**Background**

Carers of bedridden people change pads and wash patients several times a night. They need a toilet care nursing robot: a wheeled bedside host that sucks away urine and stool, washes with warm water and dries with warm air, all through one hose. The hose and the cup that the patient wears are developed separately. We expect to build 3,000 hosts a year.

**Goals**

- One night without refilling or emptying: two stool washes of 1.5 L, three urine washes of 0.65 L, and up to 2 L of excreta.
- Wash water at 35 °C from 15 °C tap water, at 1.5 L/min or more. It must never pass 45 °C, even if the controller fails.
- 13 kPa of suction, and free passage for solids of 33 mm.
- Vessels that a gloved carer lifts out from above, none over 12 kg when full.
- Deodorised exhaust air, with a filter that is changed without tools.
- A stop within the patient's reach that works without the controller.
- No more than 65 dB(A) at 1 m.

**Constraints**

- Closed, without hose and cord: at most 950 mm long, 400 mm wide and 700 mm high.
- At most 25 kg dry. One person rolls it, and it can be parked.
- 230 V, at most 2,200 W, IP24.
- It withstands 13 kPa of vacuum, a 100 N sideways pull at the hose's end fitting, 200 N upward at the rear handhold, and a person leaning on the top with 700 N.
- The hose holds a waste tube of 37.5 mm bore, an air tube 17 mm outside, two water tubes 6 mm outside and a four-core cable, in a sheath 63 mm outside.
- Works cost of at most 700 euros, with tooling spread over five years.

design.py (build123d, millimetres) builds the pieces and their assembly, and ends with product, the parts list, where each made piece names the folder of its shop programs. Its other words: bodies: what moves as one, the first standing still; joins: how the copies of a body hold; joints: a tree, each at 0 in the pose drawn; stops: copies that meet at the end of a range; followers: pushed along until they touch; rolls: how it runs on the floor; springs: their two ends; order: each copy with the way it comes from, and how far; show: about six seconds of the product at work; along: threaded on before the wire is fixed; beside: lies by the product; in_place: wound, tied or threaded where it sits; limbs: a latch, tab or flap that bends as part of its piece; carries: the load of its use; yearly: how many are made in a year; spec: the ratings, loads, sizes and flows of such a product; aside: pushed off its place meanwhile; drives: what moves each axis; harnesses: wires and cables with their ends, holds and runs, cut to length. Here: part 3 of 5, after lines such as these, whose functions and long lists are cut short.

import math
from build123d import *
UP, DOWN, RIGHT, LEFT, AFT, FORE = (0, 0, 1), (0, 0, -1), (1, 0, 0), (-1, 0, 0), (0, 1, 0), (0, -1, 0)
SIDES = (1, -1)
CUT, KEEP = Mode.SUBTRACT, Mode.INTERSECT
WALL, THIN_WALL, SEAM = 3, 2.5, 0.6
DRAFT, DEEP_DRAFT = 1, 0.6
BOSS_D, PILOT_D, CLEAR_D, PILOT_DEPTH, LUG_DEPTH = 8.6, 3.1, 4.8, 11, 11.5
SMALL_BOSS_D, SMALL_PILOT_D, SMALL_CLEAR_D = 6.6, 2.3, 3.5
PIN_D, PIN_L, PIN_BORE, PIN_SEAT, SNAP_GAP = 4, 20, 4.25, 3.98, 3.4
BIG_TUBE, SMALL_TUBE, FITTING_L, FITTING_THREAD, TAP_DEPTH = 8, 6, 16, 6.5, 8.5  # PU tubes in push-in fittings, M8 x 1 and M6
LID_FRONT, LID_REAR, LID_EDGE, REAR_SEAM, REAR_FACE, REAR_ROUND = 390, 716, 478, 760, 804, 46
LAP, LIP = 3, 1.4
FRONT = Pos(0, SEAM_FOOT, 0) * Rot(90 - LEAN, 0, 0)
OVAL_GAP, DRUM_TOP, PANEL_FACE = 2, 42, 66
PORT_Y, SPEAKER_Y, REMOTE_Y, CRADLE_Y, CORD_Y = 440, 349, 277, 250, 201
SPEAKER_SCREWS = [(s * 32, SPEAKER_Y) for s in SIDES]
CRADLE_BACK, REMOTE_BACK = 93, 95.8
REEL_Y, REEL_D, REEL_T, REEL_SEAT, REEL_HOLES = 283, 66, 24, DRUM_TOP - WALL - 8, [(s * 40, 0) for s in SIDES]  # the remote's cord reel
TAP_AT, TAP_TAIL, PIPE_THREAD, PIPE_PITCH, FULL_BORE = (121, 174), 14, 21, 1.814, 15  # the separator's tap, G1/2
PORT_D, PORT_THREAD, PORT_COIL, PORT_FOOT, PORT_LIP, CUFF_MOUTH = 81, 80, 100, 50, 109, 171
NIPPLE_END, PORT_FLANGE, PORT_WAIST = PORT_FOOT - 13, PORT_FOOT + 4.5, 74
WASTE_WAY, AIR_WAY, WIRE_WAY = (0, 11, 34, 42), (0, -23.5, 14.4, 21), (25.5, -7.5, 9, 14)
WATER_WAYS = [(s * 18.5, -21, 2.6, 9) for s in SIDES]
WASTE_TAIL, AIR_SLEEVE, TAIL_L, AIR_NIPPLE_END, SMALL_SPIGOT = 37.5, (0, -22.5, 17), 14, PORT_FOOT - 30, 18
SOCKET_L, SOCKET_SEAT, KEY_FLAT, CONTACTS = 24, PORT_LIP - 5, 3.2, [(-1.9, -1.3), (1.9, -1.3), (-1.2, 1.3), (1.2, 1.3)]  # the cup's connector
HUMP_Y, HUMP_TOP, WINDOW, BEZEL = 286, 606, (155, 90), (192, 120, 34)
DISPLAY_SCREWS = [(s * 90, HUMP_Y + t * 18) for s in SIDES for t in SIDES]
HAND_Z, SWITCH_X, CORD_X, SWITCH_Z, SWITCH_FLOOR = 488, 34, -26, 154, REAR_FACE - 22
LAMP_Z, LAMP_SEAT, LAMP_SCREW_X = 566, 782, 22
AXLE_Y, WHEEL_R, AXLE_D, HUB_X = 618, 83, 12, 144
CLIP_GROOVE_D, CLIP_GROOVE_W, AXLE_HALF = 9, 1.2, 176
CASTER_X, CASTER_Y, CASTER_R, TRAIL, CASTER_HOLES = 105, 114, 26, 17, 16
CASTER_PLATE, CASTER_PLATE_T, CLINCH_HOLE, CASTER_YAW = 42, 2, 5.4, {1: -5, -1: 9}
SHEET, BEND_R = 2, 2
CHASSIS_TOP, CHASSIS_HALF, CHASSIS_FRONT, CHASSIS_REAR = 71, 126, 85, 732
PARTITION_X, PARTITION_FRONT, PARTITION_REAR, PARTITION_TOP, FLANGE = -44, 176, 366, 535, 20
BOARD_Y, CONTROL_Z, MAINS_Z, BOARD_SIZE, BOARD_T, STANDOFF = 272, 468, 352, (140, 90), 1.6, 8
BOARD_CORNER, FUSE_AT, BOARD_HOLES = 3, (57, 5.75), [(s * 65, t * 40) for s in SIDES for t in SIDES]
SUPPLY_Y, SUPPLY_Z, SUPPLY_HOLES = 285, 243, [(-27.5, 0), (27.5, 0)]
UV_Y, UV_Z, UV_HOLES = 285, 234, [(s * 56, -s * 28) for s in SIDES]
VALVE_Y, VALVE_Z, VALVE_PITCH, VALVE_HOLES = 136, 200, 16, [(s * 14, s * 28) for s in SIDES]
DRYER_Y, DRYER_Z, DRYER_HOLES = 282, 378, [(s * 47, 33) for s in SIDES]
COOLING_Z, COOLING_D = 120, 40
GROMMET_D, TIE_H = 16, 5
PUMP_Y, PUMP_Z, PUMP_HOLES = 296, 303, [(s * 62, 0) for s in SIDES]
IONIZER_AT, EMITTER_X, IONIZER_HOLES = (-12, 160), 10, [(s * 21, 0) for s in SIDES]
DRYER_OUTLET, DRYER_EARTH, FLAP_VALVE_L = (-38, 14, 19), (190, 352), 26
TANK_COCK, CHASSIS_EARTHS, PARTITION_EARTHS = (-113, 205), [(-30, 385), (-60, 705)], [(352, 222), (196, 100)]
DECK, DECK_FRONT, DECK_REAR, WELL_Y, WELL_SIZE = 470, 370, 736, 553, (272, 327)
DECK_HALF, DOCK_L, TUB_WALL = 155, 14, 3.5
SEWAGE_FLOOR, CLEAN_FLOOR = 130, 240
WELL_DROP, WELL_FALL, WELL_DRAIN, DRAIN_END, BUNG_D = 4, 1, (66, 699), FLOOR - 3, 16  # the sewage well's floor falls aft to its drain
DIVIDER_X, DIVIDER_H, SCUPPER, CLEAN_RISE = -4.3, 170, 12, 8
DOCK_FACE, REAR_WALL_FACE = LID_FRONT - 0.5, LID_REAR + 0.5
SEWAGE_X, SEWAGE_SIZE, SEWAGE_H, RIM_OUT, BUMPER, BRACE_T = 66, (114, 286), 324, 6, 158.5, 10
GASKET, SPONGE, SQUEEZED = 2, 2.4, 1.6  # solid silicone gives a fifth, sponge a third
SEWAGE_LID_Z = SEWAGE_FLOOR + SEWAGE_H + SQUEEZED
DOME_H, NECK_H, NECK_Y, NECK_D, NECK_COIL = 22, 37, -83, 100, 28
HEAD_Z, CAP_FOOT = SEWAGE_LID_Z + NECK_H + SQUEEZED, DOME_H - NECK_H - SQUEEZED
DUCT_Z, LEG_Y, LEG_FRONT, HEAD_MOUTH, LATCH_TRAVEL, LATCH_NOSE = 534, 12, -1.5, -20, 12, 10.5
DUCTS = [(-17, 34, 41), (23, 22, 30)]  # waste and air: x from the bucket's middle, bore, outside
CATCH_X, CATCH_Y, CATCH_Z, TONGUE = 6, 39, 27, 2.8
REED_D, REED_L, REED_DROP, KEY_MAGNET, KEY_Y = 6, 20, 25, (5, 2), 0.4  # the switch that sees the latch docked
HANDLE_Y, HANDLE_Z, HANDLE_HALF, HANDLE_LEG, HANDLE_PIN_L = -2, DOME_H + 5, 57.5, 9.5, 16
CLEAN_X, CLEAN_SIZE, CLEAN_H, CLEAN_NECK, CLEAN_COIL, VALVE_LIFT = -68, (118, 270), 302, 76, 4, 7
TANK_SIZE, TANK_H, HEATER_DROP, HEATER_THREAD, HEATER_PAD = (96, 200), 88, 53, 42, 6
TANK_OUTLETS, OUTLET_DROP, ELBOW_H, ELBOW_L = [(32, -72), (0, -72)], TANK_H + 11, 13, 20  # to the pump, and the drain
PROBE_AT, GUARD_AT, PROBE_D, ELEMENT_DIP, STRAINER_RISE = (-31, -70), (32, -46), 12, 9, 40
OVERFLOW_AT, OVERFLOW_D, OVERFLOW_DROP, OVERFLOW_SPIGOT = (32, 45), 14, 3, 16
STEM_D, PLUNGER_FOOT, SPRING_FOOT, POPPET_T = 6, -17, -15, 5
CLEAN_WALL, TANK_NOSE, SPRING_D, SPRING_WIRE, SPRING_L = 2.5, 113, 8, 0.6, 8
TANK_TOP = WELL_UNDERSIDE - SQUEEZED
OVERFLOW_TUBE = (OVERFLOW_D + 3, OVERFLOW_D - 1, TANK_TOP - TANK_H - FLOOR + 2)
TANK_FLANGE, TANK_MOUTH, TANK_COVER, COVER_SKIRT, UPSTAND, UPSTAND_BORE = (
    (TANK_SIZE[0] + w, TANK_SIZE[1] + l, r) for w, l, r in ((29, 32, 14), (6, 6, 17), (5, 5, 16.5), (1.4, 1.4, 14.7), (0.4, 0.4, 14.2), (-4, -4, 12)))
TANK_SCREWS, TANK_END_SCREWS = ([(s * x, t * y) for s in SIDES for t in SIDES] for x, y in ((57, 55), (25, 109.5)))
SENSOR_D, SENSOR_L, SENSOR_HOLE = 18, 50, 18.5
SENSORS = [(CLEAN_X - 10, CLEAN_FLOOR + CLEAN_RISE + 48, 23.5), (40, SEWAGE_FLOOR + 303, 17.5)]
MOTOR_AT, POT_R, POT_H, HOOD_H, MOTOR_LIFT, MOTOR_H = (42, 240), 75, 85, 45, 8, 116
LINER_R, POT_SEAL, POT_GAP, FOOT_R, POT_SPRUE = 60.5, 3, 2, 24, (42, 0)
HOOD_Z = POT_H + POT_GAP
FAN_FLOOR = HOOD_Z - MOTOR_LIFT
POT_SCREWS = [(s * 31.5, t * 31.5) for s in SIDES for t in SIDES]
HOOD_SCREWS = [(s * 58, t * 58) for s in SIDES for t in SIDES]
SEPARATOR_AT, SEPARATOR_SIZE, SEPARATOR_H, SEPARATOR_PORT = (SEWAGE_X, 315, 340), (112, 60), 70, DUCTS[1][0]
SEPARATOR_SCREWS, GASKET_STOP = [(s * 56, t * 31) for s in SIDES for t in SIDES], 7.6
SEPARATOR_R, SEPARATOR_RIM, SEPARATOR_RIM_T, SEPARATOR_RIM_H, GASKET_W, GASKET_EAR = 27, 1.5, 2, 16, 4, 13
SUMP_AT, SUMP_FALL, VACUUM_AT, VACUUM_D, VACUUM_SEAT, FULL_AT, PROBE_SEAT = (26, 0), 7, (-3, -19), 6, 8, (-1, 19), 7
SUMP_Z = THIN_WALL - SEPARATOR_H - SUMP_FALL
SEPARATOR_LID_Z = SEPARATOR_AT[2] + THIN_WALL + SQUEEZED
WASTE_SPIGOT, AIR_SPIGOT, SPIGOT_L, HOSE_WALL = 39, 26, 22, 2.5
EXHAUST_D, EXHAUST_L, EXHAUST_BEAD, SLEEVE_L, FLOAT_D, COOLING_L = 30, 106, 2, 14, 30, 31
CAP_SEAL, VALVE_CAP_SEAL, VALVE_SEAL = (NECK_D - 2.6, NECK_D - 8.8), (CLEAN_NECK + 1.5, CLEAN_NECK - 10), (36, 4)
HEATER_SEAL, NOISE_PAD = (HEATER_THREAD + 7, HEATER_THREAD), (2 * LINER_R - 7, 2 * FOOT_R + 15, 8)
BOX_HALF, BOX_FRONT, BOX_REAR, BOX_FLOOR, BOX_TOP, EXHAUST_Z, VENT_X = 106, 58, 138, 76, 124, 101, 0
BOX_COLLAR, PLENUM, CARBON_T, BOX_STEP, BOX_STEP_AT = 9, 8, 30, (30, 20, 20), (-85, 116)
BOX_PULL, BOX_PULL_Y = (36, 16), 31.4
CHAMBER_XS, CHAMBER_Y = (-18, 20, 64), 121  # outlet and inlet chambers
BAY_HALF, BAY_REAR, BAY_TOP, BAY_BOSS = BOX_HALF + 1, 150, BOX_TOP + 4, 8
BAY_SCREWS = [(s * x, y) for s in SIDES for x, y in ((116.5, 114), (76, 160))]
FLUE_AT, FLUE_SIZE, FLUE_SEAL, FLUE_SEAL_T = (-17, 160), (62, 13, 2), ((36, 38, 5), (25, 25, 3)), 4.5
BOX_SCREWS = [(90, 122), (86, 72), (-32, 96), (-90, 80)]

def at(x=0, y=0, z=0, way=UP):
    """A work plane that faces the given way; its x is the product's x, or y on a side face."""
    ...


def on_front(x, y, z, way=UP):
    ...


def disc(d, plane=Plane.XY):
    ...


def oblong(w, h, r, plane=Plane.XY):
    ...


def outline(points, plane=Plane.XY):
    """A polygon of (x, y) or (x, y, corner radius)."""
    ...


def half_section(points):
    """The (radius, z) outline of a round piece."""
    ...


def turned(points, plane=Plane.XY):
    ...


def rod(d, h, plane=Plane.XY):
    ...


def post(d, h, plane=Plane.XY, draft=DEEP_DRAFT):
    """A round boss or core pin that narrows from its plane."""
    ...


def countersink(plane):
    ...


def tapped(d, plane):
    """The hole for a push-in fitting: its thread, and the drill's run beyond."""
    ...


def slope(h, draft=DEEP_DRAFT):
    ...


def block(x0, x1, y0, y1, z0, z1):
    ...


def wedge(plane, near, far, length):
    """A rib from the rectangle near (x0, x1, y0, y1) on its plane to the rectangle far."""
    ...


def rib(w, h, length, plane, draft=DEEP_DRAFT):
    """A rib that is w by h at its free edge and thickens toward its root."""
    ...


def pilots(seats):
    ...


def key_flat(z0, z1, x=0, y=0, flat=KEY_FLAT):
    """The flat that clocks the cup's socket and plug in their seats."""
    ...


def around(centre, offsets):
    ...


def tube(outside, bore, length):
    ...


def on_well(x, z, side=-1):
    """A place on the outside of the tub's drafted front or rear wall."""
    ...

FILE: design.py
def make_valve_plunger():
    """Its shoulder lifts the poppet; shut, its foot stands 2 inside the spout."""
    seat, r, neck = VALVE_LIFT - SQUEEZED, STEM_D / 2, VALVE_SEAL[1] / 2
    top = seat + POPPET_T
    with BuildPart() as plunger:
        revolve(half_section([(0, PLUNGER_FOOT), (5.5, PLUNGER_FOOT + 0.1), (5.5, SPRING_FOOT - 0.05), (r, SPRING_FOOT), (r, seat), (neck, seat), (neck, top), (neck + 0.7, top),
                              (1.5, top + 3), (0, top + 3)]), Axis.Z)
    return plunger.part


def make_valve_seal():
    """Poppet: it lifts far enough for air to bubble out under its rim."""
    return tube(*VALVE_SEAL, POPPET_T)


def make_valve_spring():
    return tube(SPRING_D, SPRING_D - 2 * SPRING_WIRE, SPRING_L)


def make_tank_cover():
    """Loose partition over the heating tank; its skirt laps the well's upstand, its finger holes have collars, and its post lifts the bucket's valve."""
    with BuildPart() as cover:
        extrude(oblong(*TANK_COVER, at(z=-THIN_WALL - LAP)), THIN_WALL + LAP, taper=DRAFT)
        extrude(oblong(*COVER_SKIRT, at(z=-THIN_WALL - LAP)), LAP, taper=DRAFT, mode=CUT)
        add([post(24, 6, at(0, s * 62), DRAFT) for s in SIDES] + [turned([(43.2, 0), (45.4, 0), (45.3, 4), (43.6, 4)])])
        revolve(half_section([(0, 0), (45.2, 0), (44.7, -8.5), (23, -8.5), (22.5, -32.5), (0, -32.5)]), Axis.Z)
        revolve(half_section([(0, 0), (43.2, 0), (42.6, -6), (20.6, -6), (20.1, -30), (2.1, -30), (1.95, PLUNGER_FOOT), (0, PLUNGER_FOOT)]), Axis.Z, mode=CUT)
        with Locations((0, 0, -31)), PolarLocations(12, 4):
            Cylinder(6, 4, mode=CUT)
        add([post(20, THIN_WALL + 6, at(0, s * 62, 6, DOWN), DRAFT) for s in SIDES], mode=CUT)
    return cover.part


HEATER_WALL = Plane((0, THIN_WALL + slope(HEATER_DROP, DRAFT) - TANK_SIZE[1] / 2, -HEATER_DROP), x_dir=RIGHT, z_dir=(0, -1, -slope(1, DRAFT)))


def make_heating_tank(drilled=True):
    """Tank that is sealed under the clean well, with a pad for the heater, floor bosses for outlet and drain, and a stand pipe that leads
    what rises 11 over the level out through the floor; z = 0 on its flange"""
    w, l = TANK_SIZE
    mouth, outlets = at(way=DOWN), [at(x, y, -OUTLET_DROP) for x, y in TANK_OUTLETS]
    r, low, high = OVERFLOW_D / 2, -TANK_H - OVERFLOW_SPIGOT, -OVERFLOW_DROP
    with BuildPart() as tank:
        extrude(oblong(w, l, 14, mouth), TANK_H, taper=DRAFT)
        extrude(oblong(*TANK_FLANGE, mouth), THIN_WALL)
        extrude(oblong(*TANK_COVER), SQUEEZED)
        add([post(BOSS_D, 13.5, at(x, y, 0, DOWN)) for x, y in TANK_SCREWS] + [rib(6.4, 14, 12, at(x, y - math.copysign(3.7, y), -12)) for x, y in TANK_END_SCREWS])
        add([rod(SMALL_BOSS_D - 0.2, SQUEEZED, at(x, y)) for x, y in TANK_SCREWS + TANK_END_SCREWS])
        add(post(HEATER_THREAD + 9, HEATER_PAD - 1, HEATER_WALL.offset(1), 3))
        add([post(13.6, OUTLET_DROP - TANK_H, at(x, y, -TANK_H, DOWN)) for x, y in TANK_OUTLETS])
        extrude(oblong(w - 2 * THIN_WALL, l - 2 * THIN_WALL, 11.5), SQUEEZED, mode=CUT)
        extrude(oblong(w - 2 * THIN_WALL, l - 2 * THIN_WALL, 11.5, mouth), TANK_H - THIN_WALL, taper=DRAFT, mode=CUT)
        add([rib(2, 11, 8, at(s * 11, HEATER_WALL.origin.Y + 4.5, -HEATER_DROP - 25.3, DOWN)) for s in SIDES])  # keep the back nut from turning
        add([post(PROBE_D + 5, PROBE_SEAT, at(x, y, -TANK_H)) for x, y in (PROBE_AT, GUARD_AT)])
        add(turned([(0, low), (r - 0.1, low), (r + 0.1, -TANK_H), (r + 1, -TANK_H), (r + 0.2, high), (0, high)], at(*OVERFLOW_AT)))
        add(turned([(0, low), (r - 1.75, low), (r - 2, 7 - TANK_H), (r - 1.3, high), (0, high)], at(*OVERFLOW_AT)), mode=CUT)
        add([post(PROBE_D + 0.06, PROBE_SEAT, at(x, y, -TANK_H)) for x, y in (PROBE_AT, GUARD_AT)], mode=CUT)
        add([post(HEATER_THREAD + 1, 20, at(0, -TANK_NOSE, -HEATER_DROP, AFT))] + [post(6.4, 20, outlet) for outlet in outlets], mode=CUT)
        add([post(d, 12, at(x, y, SQUEEZED, DOWN)) for d, holes in ((PILOT_D, TANK_SCREWS), (SMALL_PILOT_D, TANK_END_SCREWS)) for x, y in holes], mode=CUT)
        if drilled:
            add([tapped(BIG_TUBE, outlet) for outlet in outlets], mode=CUT)
    return tank.part


def make_tank_gasket():
    with BuildPart() as gasket:
        extrude(oblong(*TANK_FLANGE), SPONGE)
        extrude(oblong(*TANK_MOUTH), SPONGE, mode=CUT)
        add([rod(SMALL_BOSS_D, SPONGE, at(x, y)) for x, y in TANK_SCREWS + TANK_END_SCREWS], mode=CUT)
    return gasket.part


def make_overflow_tube():
    return tube(*OVERFLOW_TUBE)


# ---- Suction: separator, noise housing and rubber mounts


def separator_flange(plane):
    return oblong(SEPARATOR_SIZE[0] + 14, SEPARATOR_SIZE[1] + 16, 7, plane)


def separator_oval(grow, plane=Plane.XY):
    return oblong(SEPARATOR_SIZE[0] + 2 * grow, SEPARATOR_SIZE[1] + 2 * grow, SEPARATOR_R + grow, plane)


def make_separator_cup():
    """Its funnel floor drains through a full-bore hose to the tap behind the front cover; it is rinsed through the dock's air socket."""
    w, l = SEPARATOR_SIZE
    mouth = at(z=THIN_WALL, way=DOWN)

    def bowl(t):
        def wall(depth):
            inset = t + slope(depth, DRAFT)
            return oblong(w - 2 * inset, l - 2 * inset, SEPARATOR_R - inset, at(z=THIN_WALL - depth))
        return [wall(0), wall(SEPARATOR_H - t), oblong(SMALL_SPIGOT + 2 - t, SMALL_SPIGOT + 2 - t, 8, at(*SUMP_AT, SUMP_Z + t))]

    with BuildPart() as cup:
        loft(bowl(0), ruled=True)
        extrude(separator_flange(mouth), THIN_WALL)
        add([rod(GASKET_STOP - 0.2, SQUEEZED, at(x, y, THIN_WALL)) for x, y in SEPARATOR_SCREWS] + [post(SMALL_SPIGOT + 0.4, SPIGOT_L, at(*SUMP_AT, SUMP_Z, DOWN))])
        loft(bowl(THIN_WALL), ruled=True, mode=CUT)
        add([post(CLEAR_D, THIN_WALL + SQUEEZED, at(x, y, THIN_WALL + SQUEEZED, DOWN)) for x, y in SEPARATOR_SCREWS], mode=CUT)
        add(post(FULL_BORE + 0.5, SPIGOT_L + THIN_WALL, at(*SUMP_AT, SUMP_Z + THIN_WALL, DOWN)), mode=CUT)
    return cup.part


def make_separator_gasket():
    """Narrow ring over the cup's wall; its ears locate it on the four stops."""
    with BuildPart() as gasket:
        with BuildSketch():
            add(separator_oval(GASKET_W / 2))
            for x, y in SEPARATOR_SCREWS:
                SlotCenterPoint((x - math.copysign(5, x), y - math.copysign(5, y)), (x, y), GASKET_EAR)
            add(separator_oval(-GASKET_W / 2), mode=CUT)
        extrude(amount=SPONGE)
        add([rod(GASKET_STOP, SPONGE, at(x, y)) for x, y in SEPARATOR_SCREWS], mode=CUT)
    return gasket.part


def make_separator_lid():
    """Inlet, baffle, the seats of vacuum sensor and level probe, and an outlet that the float shuts when the cup fills.
    The rim over the gasket keeps it squeezed between the screws."""
    top = THIN_WALL + SPIGOT_L
    with BuildPart() as lid:
        extrude(separator_flange(Plane.XY), THIN_WALL)
        extrude(separator_oval(SEPARATOR_RIM, at(z=THIN_WALL)), SEPARATOR_RIM_H, taper=DEEP_DRAFT)
        extrude(separator_oval(SEPARATOR_RIM - SEPARATOR_RIM_T, at(z=THIN_WALL)), SEPARATOR_RIM_H, taper=-DEEP_DRAFT, mode=CUT)
        add(rib(1.4, 50, 38, at(8.5, 0, -38)))
        cage = rib(4, 1.3, 58, at(18.5, 0, -58))
        add([Pos(-SEPARATOR_PORT, 0) * cage.rotate(Axis.Z, 45 + 90 * k) for k in range(4)])
        for s in SIDES:
            add(post(AIR_SPIGOT + 0.2, top, at(s * SEPARATOR_PORT)))
            add(post(AIR_SPIGOT - 3.8, top, at(s * SEPARATOR_PORT)), mode=CUT)
        add([post(VACUUM_D + 4.4, VACUUM_SEAT, at(*VACUUM_AT)), post(PROBE_D + 5, PROBE_SEAT, at(*FULL_AT))])
        add(post(PROBE_D + 0.06, PROBE_SEAT, at(*FULL_AT, PROBE_SEAT, DOWN)), mode=CUT)
        add([rod(CLEAR_D, THIN_WALL, at(x, y)) for x, y in SEPARATOR_SCREWS] + [post(VACUUM_D + 0.1, VACUUM_SEAT, at(*VACUUM_AT, VACUUM_SEAT, DOWN))], mode=CUT)
    return lid.part

def housing_flange(plane):
    with BuildSketch(plane) as flange:
        Circle(POT_R + 4)
        for turn in (45, -45):
            SlotCenterToCenter(2 * math.hypot(*HOOD_SCREWS[0]), 14, rotation=turn)
    return flange.sketch


def make_motor_pot():
    """Lower half of the noise housing. Sewage air goes down the outer channel to the exhaust spigot; the windings stand inside the liner,
    where fresh air and the leads come in from the dry bay by a closed tube across the channel, and the air leaves through the floor."""
    mouth, depth = at(z=POT_H, way=DOWN), POT_H - THIN_WALL
    exhaust, duct = at(0, -66, EXHAUST_Z - CHASSIS_TOP, FORE), at(-66, 0, COOLING_Z - CHASSIS_TOP, LEFT)
    bridge, r = rod(COOLING_D + 0.4, 30, duct.offset(-16)), EXHAUST_D / 2
    with BuildPart() as liner:
        add([post(2 * (LINER_R + slope(POT_H)), POT_H), bridge, rib(30, COOLING_D + 0.6, COOLING_Z - CHASSIS_TOP, at(-65, 0, COOLING_Z - CHASSIS_TOP, DOWN))])
        add(post(2 * LINER_R - 3.6, POT_H, mouth), mode=CUT)
    with BuildPart() as pier:  # hollow under the tube
        add(turned([(LINER_R, 0), (POT_R - 3.8, 0), (POT_R - 4.2, 36), (LINER_R + 0.4, 36)]))
        extrude(oblong(40, COOLING_D - 3, 0, at(-65)), 40, taper=DEEP_DRAFT, mode=KEEP)
        add(bridge, mode=CUT)
    with BuildPart() as room:
        add(post(2 * (POT_R - THIN_WALL), depth, mouth, DRAFT))
        add(liner.part, mode=CUT)
    with BuildPart() as pot:
        add([post(2 * POT_R, POT_H, mouth, DRAFT), post(EXHAUST_D + 1.4, EXHAUST_L - 66, exhaust), post(COOLING_D, 16, duct)])
        add(turned([(0, -EXHAUST_BEAD), (r + 1, -EXHAUST_BEAD), (r + 0.95, -1.2), (r + 0.4, 0), (0, 0)], exhaust.offset(EXHAUST_L - 66)))  # keeps the sleeve on
        extrude(housing_flange(mouth), WALL)
        add([post(BOSS_D, 13, at(x, y, POT_H, DOWN)) for x, y in HOOD_SCREWS] + [rod(GASKET_STOP - 0.2, POT_GAP, at(x, y, POT_H)) for x, y in HOOD_SCREWS])
        add([room.part, pier.part], mode=CUT)
        revolve(half_section([(FOOT_R + 6, 1), (FOOT_R + 8.2, 1), (FOOT_R + 8, 12), (FOOT_R + 6.2, 12)]), Axis.Z)
        add(post(EXHAUST_D - 3.6, EXHAUST_L - 66, Plane(exhaust.offset(EXHAUST_L - 66).origin, z_dir=AFT)), mode=CUT)
        add([post(COOLING_D - 4, COOLING_L, Plane(duct.offset(16).origin, z_dir=RIGHT)), rod(COOLING_D, THIN_WALL)], mode=CUT)
        add([rod(CLEAR_D, THIN_WALL, at(x, y)) for x, y in POT_SCREWS] + pilots([at(x, y, HOOD_Z, DOWN) for x, y in HOOD_SCREWS]), mode=CUT)
    return pot.part


def make_pot_seal():
    """Seals the hood to the pot and the fan housing to the liner; its three windows lead into the outer channel."""
    with BuildPart() as gasket:
        extrude(housing_flange(Plane.XY), POT_SEAL)
        with BuildSketch():
            for middle in (-100, 0, 100):
                SlotArc(Edge.make_circle(LINER_R + 7.5, start_angle=middle - 43, end_angle=middle + 43), 8)
        extrude(amount=POT_SEAL, mode=CUT)
        add([rod(2 * LINER_R - 6, POT_SEAL)] + [rod(GASKET_STOP, POT_SEAL, at(x, y)) for x, y in HOOD_SCREWS], mode=CUT)
    return gasket.part


def make_motor_hood():
    r, top = AIR_SPIGOT / 2, HOOD_H + SPIGOT_L
    with BuildPart() as hood:
        extrude(housing_flange(Plane.XY), WALL)
        revolve(half_section([(0, 0), (POT_R, 0), (POT_R - 0.8, HOOD_H, 3.5), (r + 0.1, HOOD_H), (r - 0.15, top), (0, top)]), Axis.Z)
        revolve(half_section([(0, 0), (POT_R - THIN_WALL, 0), (POT_R - 3.3, HOOD_H - THIN_WALL, 1), (r - 1.9, HOOD_H - THIN_WALL), (r - 2.2, top), (0, top)]), Axis.Z, mode=CUT)
        add([rod(CLEAR_D, WALL, at(x, y)) for x, y in HOOD_SCREWS], mode=CUT)
    return hood.part


def make_foot_mount():
    with BuildPart() as mount:
        revolve(half_section([(COOLING_D / 2, THIN_WALL), (FOOT_R + 6.2, THIN_WALL), (FOOT_R + 6.4, MOTOR_LIFT + 9), (FOOT_R - 0.2, MOTOR_LIFT + 9), (FOOT_R - 0.3, MOTOR_LIFT),
                              (COOLING_D / 2 + 0.1, MOTOR_LIFT)]), Axis.Z)
    return mount.part


def make_fan_mount():
    """Rubber ring that seats the fan housing and seals the intake from the exhaust; z = 0 on the motor's top."""
    top = HOOD_Z + HOOD_H - THIN_WALL - MOTOR_LIFT - MOTOR_H
    with BuildPart() as mount:
        revolve(half_section([(63.9, -12), (72.1, -12), (71.6, top - 0.4, 1.5), (65, top - 0.4), (64.2, top + 1.2), (61.6, top + 1.2), (60.8, top - 0.4),
                              (48, top - 0.4), (48.1, 0), (63.6, 0)]), Axis.Z)
    return mount.part


def make_noise_pad():
    with BuildPart() as pad:
        add(tube(*NOISE_PAD))
        add([rod(10, NOISE_PAD[2], at(x, y)) for x, y in POT_SCREWS], mode=CUT)
    return pad.part


def make_exhaust_sleeve():
    """Sponge tube between the spigot's bead and the bay's back; the deodorizer slides over it with 20 N."""
    return tube(EXHAUST_D + 2 * HOSE_WALL, EXHAUST_D, SLEEVE_L)


# ---- Deodorizer: z = 0 on the box's rim


def box_plan(inset=0):
    a, front, rear = BOX_HALF - inset, BOX_FRONT + inset, BOX_REAR - inset
    return outline([(-a, front, 22 - inset), (a, front, 22 - inset), (a, rear, 16 - inset), (-28 + inset, rear, 5 - inset), (-40 + inset, rear - 30, 20 + inset),
                    (-a, rear - 30, 5 - inset)])


def chamber(side, z, way, length, gap):
    """Front and side wall of the outlet (0) or inlet (2) chamber, from their free edge at z."""
    x, middle, high = CHAMBER_XS[side], CHAMBER_XS[1] + gap, PLENUM + CARBON_T + 0.5
    return [rib(abs(x - middle), 1.3, high, at((x + middle) / 2, CHAMBER_Y, z, way)), rib(1.3, length, high, at(x, CHAMBER_Y - 0.65 + length / 2, z, way))]


def make_deodorizer_box():
    """Stepped box: air comes in at the round collar, spreads under the carbon bed, rises through it, and leaves at the square one.
    It is drawn out by the T on its front, which the shut front cover keeps home."""
    depth, z = BOX_TOP - BOX_FLOOR, EXHAUST_Z - BOX_TOP
    inlet, outlet = at(MOTOR_AT[0], BOX_REAR + BOX_COLLAR, z, FORE), at(VENT_X, BOX_REAR + BOX_COLLAR, z, FORE)
    with BuildPart() as room:
        extrude(-box_plan(THIN_WALL), depth - THIN_WALL, taper=DRAFT)
        add([post(SMALL_BOSS_D + 0.6, depth, at(x, y, -depth)) for x, y in BOX_SCREWS], mode=CUT)
        add([rib(1.3, 30, PLENUM + 1, at(x, 84, THIN_WALL + PLENUM - depth, DOWN)) for x in (-70, -10, 30, 70)], mode=CUT)  # carry the bed
        add([rib(1.3, 20, depth, at(CHAMBER_XS[1], CHAMBER_Y + 9, 0, DOWN)), *chamber(0, THIN_WALL + PLENUM + CARBON_T - depth, DOWN, 20, 0)], mode=CUT)
    with BuildPart() as box:
        extrude(-box_plan(), depth, taper=DRAFT)
        add(post(EXHAUST_D + 9, BOX_COLLAR + 2, Plane(inlet.offset(BOX_COLLAR + 2).origin, z_dir=AFT)))
        extrude(-oblong(30, 30, 5, outlet.offset(BOX_COLLAR + 2)), BOX_COLLAR + 2, taper=DRAFT)
        add([rib(2, 20, 7, at(s * 70, BOX_REAR - 42, CHASSIS_TOP - BOX_TOP), 2) for s in SIDES] + [rib(2, 46, 7, at(0, BOX_REAR - 28, CHASSIS_TOP - BOX_TOP), 2)])
        add([rib(w, h, BOX_PULL[1], at(0, BOX_PULL_Y + y + h / 2, -BOX_PULL[1])) for w, h, y in ((BOX_PULL[0], 2.2, 0), (2, BOX_FRONT - BOX_PULL_Y, 1))])
        add(rib(*BOX_STEP, at(*BOX_STEP_AT, -depth), DRAFT))
        extrude(oblong(BOX_STEP[0] - 4, BOX_STEP[1] - 4, 1, at(*BOX_STEP_AT, -depth)), BOX_STEP[2] - THIN_WALL, taper=DRAFT, mode=CUT)
        add(room.part, mode=CUT)
        add([post(EXHAUST_D + 4.4, BOX_COLLAR + 5, inlet), post(EXHAUST_D + 6.6, 3, inlet, 25)], mode=CUT)
        extrude(oblong(25.6, 25.6, 3, outlet), BOX_COLLAR + 5, taper=DRAFT, mode=CUT)
        add([post(SMALL_PILOT_D, 24, at(x, y, 0, DOWN)) for x, y in BOX_SCREWS] + [post(3.4, depth - 26, at(x, y, -depth)) for x, y in BOX_SCREWS], mode=CUT)
    return box.part


def make_deodorizer_lid():
    """Cemented to the box all round, as the deodorizer is changed whole; its apron leads the air down under the bed."""
    with BuildPart() as lid:
        extrude(box_plan(), THIN_WALL, taper=DRAFT)
        add(chamber(2, BOX_FLOOR + THIN_WALL + PLENUM - BOX_TOP, UP, 14.3, 1.4))
        add([countersink(at(x, y)) for x, y in BOX_SCREWS], mode=CUT)
    return lid.part


def make_carbon_bed():
    with BuildPart() as bed:
        extrude(box_plan(THIN_WALL + 0.9), CARBON_T)
        add([block(CHAMBER_XS[0] - 1.2, CHAMBER_XS[2] + 1.2, CHAMBER_Y - 1.6, BOX_REAR, 0, CARBON_T)] + [rod(SMALL_BOSS_D + 0.8, CARBON_T, at(x, y)) for x, y in BOX_SCREWS], mode=CUT)
    return bed.part


def make_filter_bay():
    """Closed pocket behind the bulkhead's slot, which guides the deodorizer and keeps hands from the inside.
    The exhaust spigot comes through its back; its flue takes the cleaned air past the ionizer and down through the floor"""
    floor, high = at(0, BAY_REAR - 60, CHASSIS_TOP), BAY_TOP - CHASSIS_TOP
    w, l, r = FLUE_SIZE
    flue, roof = at(*FLUE_AT, CHASSIS_TOP), BAY_TOP + THIN_WALL
    bosses, emitter = around(IONIZER_AT, IONIZER_HOLES), (IONIZER_AT[0] + EMITTER_X, IONIZER_AT[1])
    with BuildPart() as bay:
        extrude(oblong(2 * (BAY_HALF + WALL), 120 + 2 * WALL, 6, floor), high + THIN_WALL, taper=DEEP_DRAFT)
        extrude(Pos(0, -4) * oblong(w + 2 * THIN_WALL, l + 8 + 2 * THIN_WALL, r + THIN_WALL, flue), high + THIN_WALL, taper=DEEP_DRAFT)
        extrude([oblong(17, 17, 2, at(x, y, CHASSIS_TOP)) for x, y in BAY_SCREWS], WALL)
        add([post(BOSS_D, BAY_BOSS, at(x, y, roof)) for x, y in bosses + [emitter]])
        extrude([oblong(2 * BAY_HALF + 1, 121, 3.5, floor), oblong(*FLUE_SIZE, flue)], high, taper=DEEP_DRAFT, mode=CUT)
        split(bisect_by=Plane(FRONT).offset(-WALL - 0.3), keep=Keep.BOTTOM)
        add(post(EXHAUST_D + 2.6, 5, at(MOTOR_AT[0], BAY_REAR - 1, EXHAUST_Z, AFT)), mode=CUT)
        extrude(oblong(26, 28, 3, at(VENT_X, BAY_REAR - 1, EXHAUST_Z, AFT)), 7, taper=DRAFT, mode=CUT)
        add(plate_holes(BAY_SCREWS, CHASSIS_TOP), mode=CUT)
        add([post(PILOT_D, BAY_BOSS, at(x, y, roof + BAY_BOSS, DOWN)) for x, y in bosses] + [post(3.6, BAY_BOSS + THIN_WALL, at(*emitter, roof + BAY_BOSS, DOWN))], mode=CUT)
    return bay.part


def make_flue_seal():
    """Sponge frame on the bay's back that the deodorizer's square collar presses."""
    with BuildPart() as gasket:
        extrude(oblong(*FLUE_SEAL[0]), FLUE_SEAL_T)
        extrude(oblong(*FLUE_SEAL[1]), FLUE_SEAL_T, mode=CUT)
    return gasket.part


# ---- Boards, bare


def make_control_board():
    with BuildPart() as board:
        extrude(oblong(*BOARD_SIZE, BOARD_CORNER), BOARD_T)
        add([rod(3.2, BOARD_T, at(x, y)) for x, y in BOARD_HOLES], mode=CUT)
    return board.part


def make_mains_board():
    with BuildPart() as board:
        add(make_control_board())
        add(rod(2.7, BOARD_T, at(*FUSE_AT)), mode=CUT)
    return board.part


# ---- Bought parts, outside only


def unit(solids, holes=()):
    with BuildPart() as piece:
        add(list(solids))
        if holes:
            add(list(holes), mode=CUT)
    return piece.part


def make_screw(d, length, head_d, head_h, point=0.12):
    """Pan head with a cross recess."""
    r, tip = d / 2, point * d
    with BuildPart() as screw:
        revolve(half_section([(0, -length), (max(r - tip, 0.1 * d), -length), (r, tip - length), (r, 0), (head_d / 2, 0), (head_d / 2, head_h, 0.45 * head_h), (0, head_h)]), Axis.Z)
        add([block(-r, r, -0.1 * d, 0.1 * d, head_h / 2, head_h).rotate(Axis.Z, turn) for turn in (0, 90)], mode=CUT)
    return screw.part


def make_tapping_screw(d, length):
    return make_screw(d, length, 1.9 * d, 0.83 * d, 0.8)


def make_sunk_screw():
    return unit([turned([(0, -13), (0.3, -13), (1.45, -10.7), (1.45, -1.65), (2.9, -0.2), (0, -0.2)])])


def make_pin(length, lead_in):
    r = PIN_D / 2
    return unit([turned([(0, 0), (r - lead_in, 0), (r, lead_in), (r, length - lead_in), (r - lead_in, length), (0, length)])])


def make_o_ring(bore, cord):
    return unit([Solid.make_torus((bore + cord) / 2, cord / 2)])


def make_axle_clip():
    return unit([rod(18.5, 1.1)], [rod(CLIP_GROOVE_D, 1.1), block(0, 10, -3.8, 3.8, 0, 1.1)])


def make_nut(d, flats, height):
    with BuildPart() as nut:
        with BuildSketch():
            RegularPolygon(flats / 2, 6, major_radius=False)
            Circle(d / 2, mode=CUT)
        extrude(amount=height)
    return nut.part


def make_motor_frame():
    """Bypass motor: cooling cowl, steel frame with windows, field and brush holders, and over a sealed bearing the fan housing, which blows out at its rim."""
    shell = turned([(FOOT_R - 4, 0), (FOOT_R, 0), (FOOT_R, 11), (43, 11, 5), (43, FAN_FLOOR), (65, FAN_FLOOR), (65, MOTOR_H), (19, MOTOR_H), (19, MOTOR_H - 1), (64, MOTOR_H - 1),
                    (64, FAN_FLOOR + 2), (4.05, FAN_FLOOR + 2), (4.05, FAN_FLOOR), (42, FAN_FLOOR), (42, 14), (FOOT_R - 1, 12.5), (FOOT_R - 1, 1), (FOOT_R - 4, 1)])
    parts = [shell, block(-42.3, 42.3, -5, 5, 14, 17), block(-26, 26, -34, 34, 42, 66)] + [block(-7, 7, s * 13, s * 54, 20, 33) for s in SIDES]
    ports = [block(60, 70, -9, 9, FAN_FLOOR + 6, FAN_FLOOR + 20).rotate(Axis.Z, 30 * k) for k in range(12)]
    return unit(parts, [rod(8.1, 90), rod(39, 32, at(z=40)), block(-50, 50, -22, 22, 67, FAN_FLOOR - 1), block(-22, 22, -50, 50, 67, FAN_FLOOR - 1), *ports])


def make_motor_rotor():
    """Shaft with cooling fan, commutator, armature and suction fan."""
    blade, vane = block(16, 56, 9, 9.8, 101, 111), block(0, 21, -0.4, 0.4, -4.5, 4.5).rotate(Axis.X, 45)
    return unit([turned([(0, 2), (4, 2), (4, 18), (12, 18), (12, 35), (19, 41), (19, 71), (6, 75.5), (4, 75.5), (4, 100), (58, 100), (58, 101), (0, 101)])]
                + [blade.rotate(Axis.Z, 40 * k) for k in range(9)] + [Pos(0, 0, 6.5) * vane.rotate(Axis.Z, 72 * k) for k in range(5)])


def hose(path, bore):
    with BuildPart() as piece:
        with BuildSketch(Plane(path @ 0, z_dir=path % 0)):
            Circle(bore / 2 + HOSE_WALL)
            Circle(bore / 2 - 0.2, mode=CUT)
        sweep(path=path)
    return piece.part


WASTE_ENDS = [on_front(WASTE_WAY[0], PORT_Y + WASTE_WAY[1], PORT_FOOT - 1, DOWN), at(SEWAGE_X + DUCTS[0][0], DOCK_FACE - DOCK_L - 1, DUCT_Z, FORE)]
AIR_ENDS = [at(SEWAGE_X + DUCTS[1][0], DOCK_FACE - DOCK_L - 1, DUCT_Z, FORE),
            *(at(SEWAGE_X + s * SEPARATOR_PORT, SEPARATOR_AT[1], SEPARATOR_LID_Z + THIN_WALL + 1) for s in SIDES), at(*MOTOR_AT, CHASSIS_TOP + HOOD_Z + HOOD_H + 1)]
FLAP_VALVE = at(PARTITION_X + SHEET + DRYER_OUTLET[2], DRYER_Y + DRYER_OUTLET[0], DRYER_Z + DRYER_OUTLET[1], FORE)
WARM_ENDS = [on_front(AIR_WAY[0], PORT_Y + AIR_WAY[1], AIR_NIPPLE_END + 18, DOWN), FLAP_VALVE.offset(FLAP_VALVE_L + 1)]
SUMP_ENDS = [at(*around(SEPARATOR_AT, [SUMP_AT])[0], SEPARATOR_AT[2] + SUMP_Z - 1, DOWN), on_front(*TAP_AT, -TAP_TAIL - 1, DOWN)]


def led_hose(ends, bore, reach, *poles):
    """A hose that leaves both spigots straight."""
    a, b = ([end.offset(d).origin for d in (0, SPIGOT_L + 2, reach)] for end in ends)
    return hose(Wire([Edge.make_line(a[0], a[1]), Edge.make_bezier(a[1], a[2], *poles, b[2], b[1]), Edge.make_line(b[1], b[0])]), bore)


def make_waste_hose():
    return led_hose(WASTE_ENDS, WASTE_SPIGOT, 105)


def make_warm_air_hose():
    return led_hose(WARM_ENDS, SMALL_SPIGOT, 46)


def make_separator_hose():
    return led_hose(SUMP_ENDS, SMALL_SPIGOT, 64, (140, 312, 178), (152, 232, 176))


def make_elbow_hose():
    a, b = AIR_ENDS[0].origin, AIR_ENDS[1].origin
    with BuildLine() as path:
        FilletPolyline(a, (b.X, b.Y, a.Z), b, radius=36)
    return hose(path.wire(), AIR_SPIGOT)


def make_intake_hose():
    a, b = AIR_ENDS[2].origin, AIR_ENDS[3].origin
    with BuildLine() as path:
        FilletPolyline(a, (a.X, a.Y, a.Z + 60), (b.X, b.Y, a.Z + 60), b, radius=36)
    return hose(path.wire(), AIR_SPIGOT)


def make_hose_clamp(bore):
    r = bore / 2 + HOSE_WALL - 0.3
    return unit([rod(2 * r + 1.8, 10), block(-5, 5, r - 1, r + 6, 2, 8)], [rod(2 * r, 10), block(-4, 4, r + 0.9, r + 6, 0, 10)])


def make_heater():
    """Screw-in element: its loop points along -z, its potted head holds the thermostat and the ends of its leads."""
    with BuildPart() as heater:
        with BuildSketch():
            RegularPolygon(25, 6, major_radius=False)
        extrude(amount=7)
        add([rod(HEATER_THREAD, 18, at(way=DOWN)), rod(38, 24)])
        with BuildLine() as loop:
            FilletPolyline([(x, -ELEMENT_DIP, z) for x, z in ((-13, -10), (-13, -175), (13, -175), (13, -10))], radius=12)
        sweep(disc(8, at(-13, -ELEMENT_DIP, -10)), loop.wire())
    return heater.part


def make_heater_seal():
    return tube(*HEATER_SEAL, GASKET)


def make_strainer():
    """Mesh thimble on a riser, which draws the warm water from above the element; z = 0 on the tank's floor."""
    low, high = STRAINER_RISE - 2, STRAINER_RISE + 13
    return unit([turned([(0, -5), (2.8, -5), (3.25, -4), (3.25, 0), (4.5, 0), (4.5, low), (7, low), (7, high, 2), (0, high)])],
                [turned([(0, -5), (2.3, -5), (2.3, low + 1), (6.4, low + 1), (6.4, high - 0.6, 1.4), (0, high - 0.6)])]
                + [rod(1.6, 16, at(-8, 0, STRAINER_RISE + 0.5 + 3 * k, RIGHT)).rotate(Axis.Z, turn) for k in range(4) for turn in (0, 45, 90, 135)])


def make_fitting(d):
    """Straight push-in fitting for a tube of that size, with a thread of the same size."""
    return unit([make_nut(1, d + 4, 6), rod(d + 3.8, FITTING_L), rod(d, FITTING_THREAD, at(way=DOWN))], [rod(d - 3, 30, at(z=-10))])


def make_elbow_fitting():
    """Push-in elbow that swivels on its threaded stem; its mouth points along -y."""
    d, arm = BIG_TUBE, at(z=-ELBOW_H, way=FORE)
    return unit([Pos(0, 0, -5) * make_nut(1, d + 4, 5), rod(d + 3, ELBOW_H + 6.5, at(way=DOWN)), rod(d + 3.8, ELBOW_L, arm), rod(d, FITTING_THREAD)],
                [rod(d - 3, 30, at(z=-ELBOW_H - 3)), rod(d - 2.5, ELBOW_L, arm)])


def plate_holes(points, z=0):
    return [rod(CLEAR_D, WALL, at(x, y, z)) for x, y in points]


def make_pump():
    return unit([block(-69, 69, -16, 16, 0, WALL), rod(38, 62, at(-10, 0, 21.5, RIGHT)), block(-44, -10, -21, 21, 2, 44)] + [rod(12, 12, at(-44, s * 8, 30, LEFT)) for s in SIDES],
                plate_holes(PUMP_HOLES))


def make_uv_unit():
    body = turned([(0, -72), (6, -72), (6, -62), (22, -62, 2), (22, -44), (20, -44), (20, 44), (22, 44), (22, 62, 2), (6, 62), (6, 72), (0, 72)], at(z=22.5, way=RIGHT))
    return unit([body] + [block(s * 49, s * 63, s * 16, -s * 34, 0, WALL) for s in SIDES], plate_holes(UV_HOLES))


def make_valve_block():
    """Manifold with two coils; two outlets and the inlet stand in a row on top."""
    return unit([block(-20, 20, -34, 34, 0, WALL), block(-24, 24, -18, 14, 2, 28)] + [rod(12, 8, at(k * VALVE_PITCH, 14, 18, AFT)) for k in (-1, 0, 1)]
                + [block(s * 1.5, s * 23, -12, 12, 28, 56) for s in SIDES], plate_holes(VALVE_HOLES))


def make_drain_cock():
    """Bulkhead ball valve under the floor; z = 0 under the chassis."""
    return unit([rod(13, 11), rod(7, 21), rod(20, 6, at(way=DOWN)), block(-7, 7, -7, 7, -46, 0), rod(6, 11, at(0, 0, -33, RIGHT)), block(10, 23, -2, 2, -39, -27)],
                [rod(4.4, 70, at(z=-47))])


def hose_tail(plane):
    return turned([(0, 0), (SMALL_SPIGOT / 2, 0), (SMALL_SPIGOT / 2, 17), (SMALL_SPIGOT / 2 + 0.4, 17), (SMALL_SPIGOT / 2 - 0.5, 20), (0, 20)], plane)


def make_separator_tap():
    """Angle ball tap with a wing handle; z = 0 on the bulkhead, and its spout points down and forward, over a jug on the floor."""
    spout, tail = at(z=17, way=FORE).rotated((-28, 0, 0)), at(z=-TAP_TAIL, way=DOWN)
    return unit([make_nut(1, 27, 5), rod(26, 33), rod(9, 38), block(-13, 13, -2, 2, 36, 46), rod(FULL_BORE + 4, 40, spout), rod(PIPE_THREAD, TAP_TAIL, at(way=DOWN)), hose_tail(tail)],
                [rod(FULL_BORE, 70, at(z=26, way=DOWN)), rod(FULL_BORE - 0.2, 40, spout)])


def make_flap_valve():
    """Non-return valve on the dryer's outlet: what floods the cup shuts it. Its flap is not drawn"""
    body = turned([(0, 0), (13, 0), (13, 10), (16, 13), (16, FLAP_VALVE_L, 2), (0, FLAP_VALVE_L)])
    return unit([body, hose_tail(at(z=FLAP_VALVE_L))], [rod(PIPE_THREAD, 11), rod(FULL_BORE, 60)])


def make_well_bung():
    r = BUNG_D / 2
    return unit([turned([(0, 1.5), (r + 2, 1.5), (r + 2, 0), (r + 0.35, 0), (r + 0.35, -7), (r - 0.5, -9), (r - 2.5, -9), (r - 2.5, -1), (0, -1)]), block(-17, 0, -4, 4, 0, 1.5)])


def make_cord_reel():
    """z = 0 under its ears."""
    return unit([rod(REEL_D, REEL_T, at(z=-7)), block(-46, 46, -6, 6, 0, WALL)], plate_holes(REEL_HOLES))


def make_clinch_nut():
    return unit([turned([(2, -0.9), (CLINCH_HOLE / 2, -0.9), (CLINCH_HOLE / 2, 0), (3.95, 0), (3.95, 2), (2, 2)])])


def make_dryer():
    return unit([block(-54, 54, 26, 40, 0, WALL), rod(76, 32), block(-38, 0, 0, 30, 0, 32), rod(PIPE_THREAD, 10, at(*DRYER_OUTLET, LEFT))],
                plate_holes(DRYER_HOLES) + [rod(44, 22, at(z=10)), rod(FULL_BORE, 48, at(*DRYER_OUTLET, RIGHT).offset(-10))])


def make_ionizer():
    return unit([block(-26, 26, -6, 6, 0, WALL), block(-15, 15, -7, 7, 0, 16), rod(3, 24, at(EMITTER_X, way=DOWN))], plate_holes(IONIZER_HOLES))


def make_supply():
    return unit([block(-49.5, 49.5, -48.5, 48.5, 0, 30)], [block(-50, 50, -49, -35, 16, 30)] + [rod(3, 5.5, at(x, y)) for x, y in SUPPLY_HOLES])


def make_display():
    return unit([block(-82.5, 82.5, -50, 50, 0, 7), block(-94, 94, -26, 26, -BOARD_T, 0), block(-70, 70, -42, 42, -BOARD_T, 0), block(-66, -54, -4, 4, -8, 0)],
                [rod(SMALL_CLEAR_D, BOARD_T, at(x, y - HUMP_Y, 0, DOWN)) for x, y in DISPLAY_SCREWS])


def make_display_gasket():
    with BuildPart() as gasket:
        extrude(oblong(WINDOW[0] + 9, WINDOW[1] + 9, 2), 1.5)
        extrude(oblong(*WINDOW, 1), 1.5, mode=CUT)
    return gasket.part


def make_speaker():
    return unit([block(-37, 37, -6, 6, -1.5, 0), turned([(0, -16), (14, -16), (14, -7), (26, -1.5), (26, 8.6), (24, 8.6), (8, -3), (0, -2)])],
                [rod(SMALL_CLEAR_D, 1.5, at(x, 0, 0, DOWN)) for x, _ in SPEAKER_SCREWS])


def make_status_lamp():
    return unit([block(-45, 45, -5, 20, 0, BOARD_T)] + [block(x - 2.5, x + 2.5, 13, 18, -1.6, 0) for x in (-36, -12, 12, 36)],
                [rod(SMALL_CLEAR_D, BOARD_T, at(s * LAMP_SCREW_X)) for s in SIDES])


def make_level_sensor():
    return unit([rod(SENSOR_D, SENSOR_L)])


def make_probe(d, length):
    """A sheath that a rubber bung holds in the tank's floor."""
    return unit([turned([(0, -4), (8, -4), (8, 0), (6.5, 0), (6.5, 7), (7.2, 7), (5.5, 10), (d / 2, 11), (d / 2, length, 2), (0, length)])])


def make_vacuum_sensor():
    r = VACUUM_D / 2
    return unit([turned([(0, -VACUUM_SEAT - 2), (r - 0.4, -VACUUM_SEAT - 2), (r + 0.7, -VACUUM_SEAT), (r + 0.3, -VACUUM_SEAT), (r + 0.3, 0), (8, 0), (8, 20, 2), (0, 20)])])


def make_cup_socket():
    """Sealed socket with a flat and funnelled contacts, moulded onto the cup lead; its flange lies on the wire spigot's tip."""
    return unit([turned([(0, -SOCKET_L), (4.4, -SOCKET_L), (4.9, 3 - SOCKET_L), (5.1, 0), (6.5, 0), (6.5, 2.8), (0, 2.8)])],
                [key_flat(-SOCKET_L, 0, flat=KEY_FLAT + 0.3)] + [turned([(0, -5), (0.5, -5), (0.5, 1.8), (1.1, 2.8), (0, 2.8)], at(x, y)) for x, y in CONTACTS])


def make_cup_plug():
    """The socket's mate, with the same flat; its pins enter when the cuff is 7 on its spigots. Its lead runs in the hose and is left off"""
    length = WALL + TAIL_L
    return unit([turned([(0, -2), (6.5, -2), (6.5, 0), (4.75, 0), (4.75, length - 2), (4.2, length), (0, length)])] + [rod(1, 7, at(x, y, 0, DOWN)) for x, y in CONTACTS],
                [key_flat(0, length, flat=KEY_FLAT + 0.2)])


def make_power_switch():
    return unit([block(-12.5, 12.5, -16.5, 16.5, 0, 2), block(-11, 11, -15, 15, -20, 0), wedge(at(z=-9), (-4, 4, -14.5, 14.5), (-4, 4, -15.7, 15.7), 9 - WALL),
                 wedge(at(z=2), (-9.5, 9.5, -13, 13), (-9.5, 9.5, 10, 12), 6)])


def make_gland():
    return unit([turned([(4, -8), (8, -8), (8, 0), (10.5, 0), (10.5, 3.5), (7.6, 3.5), (7.6, 5.5), (10.6, 5.5), (10.6, 19), (7.6, 25), (4, 25)])])


def make_mains_plug():
    """Leakage-protection plug with test key, reset key and lamp, lying on its side."""
    with BuildPart() as plug:
        extrude(oblong(80, 42, 8, at(0, -15, 21, AFT)), 30)
        add([rod(13, 16, at(40, 0, 21, RIGHT))] + [rod(d, 1.5, at(x, 15, 21, AFT)) for x, d in ((-24, 7), (-13, 3), (0, 12))])
        add([block(x - 3, x + 3, -33, -15, z - 0.75, z + 0.75) for x, z in ((-28, 21), (-14, 14), (-14, 28))])
    return plug.part


def make_grommet(hole, wall, bore, lip=2.5, back=2.5):
    r = hole / 2
    return unit([turned([(bore / 2, -1.5), (r + back, -1.5, 0.8), (r + back, 0), (r, 0), (r, wall), (r + lip, wall), (r + lip, wall + 1.5, 0.8), (bore / 2, wall + 1.5)])])


def make_cord_bush():
    """Snap bush with rounded mouths, through which the remote's cord runs off its reel."""
    return unit([turned([(1.9, -3, 2.5), (7.5, -3, 0.8), (7.5, 0), (3.5, 0), (3.5, WALL), (3.85, WALL), (3.3, WALL + 1.5), (1.9, WALL + 1.5, 1)])])


def make_lead_bung():
    return unit([turned([(1.8, -2), (6, -2, 0.8), (6, 0), (5.25, 0), (5.15, 7), (4.6, 8), (1.8, 8)])])


def make_strain_relief():
    """The remote's shells squeeze its neck onto the cord."""
    ribs = [p for z in (2.5, 5.5, 8.5) for p in ((4 - z / 12, z), (2.4, z), (2.4, z + 1), (3.9 - z / 12, z + 1))]
    return unit([turned([(1.3, -3.4), (3.8, -3.4), (3.8, -2.2), (3.2, -2.2), (3.2, 0), (4, 0), *ribs, (3, 13), (1.3, 13)])])


def make_tie_mount():
    return unit([block(-9, 9, -9, 9, 0, 1.5), block(-4, 4, -4, 4, 1.5, TIE_H)], [block(-4, 4, -2.2, 2.2, 1.5, 3.4), block(-2.2, 2.2, -4, 4, 1.5, 3.4)])


# ---- Places


def on_partition(y, z, out=0):
    return at(PARTITION_X - out, y, z, LEFT)


def on_flank(y, z):
    """A place on the outside of the tub's drafted left wall."""
    return Plane((slope(DECK - z) - WELL_SIZE[0] / 2, y, z), x_dir=AFT, z_dir=(-1, 0, -slope(1)))


def heads(seats, through=WALL):
    """Where the heads bear of screws that go through a wall into these seats."""
    return [seat.offset(-through).location * Rot(180, 0, 0) for seat in seats]


def pattern(place, points, z, way=UP):
    return [(place if isinstance(place, Location) else place.location) * at(x, y, z, way).location for x, y in points]


OUT, IN, ALONG, SLOPE_DOWN = (tuple(axis.direction * s) for axis in (FRONT.z_axis, FRONT.y_axis) for s in SIDES)
PORT = FRONT * Pos(0, PORT_Y)
HANDSET = FRONT * Pos(0, REMOTE_Y, REMOTE_BACK)
WHEELS = [at(s * HUB_X, AXLE_Y, WHEEL_R, (s, 0, 0)).location for s in SIDES]
CASTERS = [Pos(s * CASTER_X, CASTER_Y) * Rot(0, 0, CASTER_YAW[s]) for s in SIDES]
ROLLERS = [caster * at(0, -TRAIL, CASTER_R, RIGHT).location for caster in CASTERS]
SEWAGE_LID = Pos(SEWAGE_X, WELL_Y, SEWAGE_LID_Z)
HEAD = Pos(SEWAGE_X, WELL_Y + NECK_Y, HEAD_Z)
LATCH = Pos(SEWAGE_X, DOCK_FACE, DUCT_Z)
HANDLE = SEWAGE_LID * Pos(0, HANDLE_Y, HANDLE_Z) * Rot(0, 0, 90)
CLEAN, TANK = Pos(CLEAN_X, WELL_Y, CLEAN_FLOOR + CLEAN_RISE), Pos(CLEAN_X, WELL_Y, TANK_TOP)
POT, SEPARATOR, BOX = Pos(*MOTOR_AT, CHASSIS_TOP), Pos(*SEPARATOR_AT), Pos(0, 0, BOX_TOP)
IONIZER, CHASSIS = Pos(*IONIZER_AT, BAY_TOP + THIN_WALL + BAY_BOSS), Pos(0, 0, CHASSIS_TOP)
SUPPLY = on_partition(SUPPLY_Y, SUPPLY_Z)
UV, PUMP, VALVES, DRYER = (at(PARTITION_X + SHEET, y, z, RIGHT) for y, z in ((UV_Y, UV_Z), (PUMP_Y, PUMP_Z), (VALVE_Y, VALVE_Z), (DRYER_Y, DRYER_Z)))
PLUG = Pos(102, REAR_FACE - 45, 0) * Rot(0, 0, 112)
LEVEL_SENSORS = [on_well(x, z).offset(-reach) for x, z, reach in SENSORS]
PROBE, GUARD = (TANK * Pos(x, y, -TANK_H) for x, y in (PROBE_AT, GUARD_AT))
VACUUM_SENSOR = SEPARATOR * Pos(*VACUUM_AT, THIN_WALL + SQUEEZED + VACUUM_SEAT)
REED = at(SEWAGE_X + CATCH_X, DOCK_FACE - 2, DUCT_Z - REED_DROP, FORE)
FULL_PROBE = SEPARATOR * at(*FULL_AT, THIN_WALL + SQUEEZED + PROBE_SEAT, DOWN).location
CUP_SOCKET, REEL = PORT * Pos(*WIRE_WAY[:2], SOCKET_SEAT), on_front(0, REEL_Y, REEL_SEAT, DOWN)
BIG_FITTINGS = [TANK * Pos(x, y, -OUTLET_DROP) for x, y in TANK_OUTLETS]
SMALL_FITTINGS = [PORT * at(*way[:2], NIPPLE_END, DOWN).location for way in WATER_WAYS]
EARTH_STUDS = [at(*p, CHASSIS_TOP) for p in CHASSIS_EARTHS] + [on_partition(*p) for p in PARTITION_EARTHS] + [at(PARTITION_X + SHEET, *DRYER_EARTH, RIGHT)]
HEATER, SWITCH = TANK * HEATER_WALL.offset(HEATER_PAD + SQUEEZED).location, at(SWITCH_X, SWITCH_FLOOR, SWITCH_Z, AFT).location

TIE_MOUNTS = ([on_partition(y, z) for y, z in ((188, 505), (188, 395), (188, 320), (354, 455), (354, 290))]
              + [on_flank(y, z) for z in (441, 262) for y in (430, 680)] + [at(40, 132, BAY_TOP + THIN_WALL), on_partition(265, SUPPLY_Z - 10, 30), on_well(-112, 320)]
              + [on_partition(188, z) for z in (448, 427)] + [on_front(-62, 345, DRUM_TOP - WALL, DOWN)] + [on_flank(555, z) for z in (441, 262)]
              + [on_well(-30, 262, 1), at(-85, REAR_WALL_FACE + WALL, 520, AFT), on_front(-74, 440, DRUM_TOP - WALL, DOWN)])
TIE_HOSTS = (["Partition plate"] * 5 + ["Inner frame"] * 4 + ["Filter bay", "Power supply", "Inner frame"] + ["Partition plate"] * 2 + ["Bulkhead"]
             + ["Inner frame"] * 3 + ["Rear wall", "Bulkhead"])
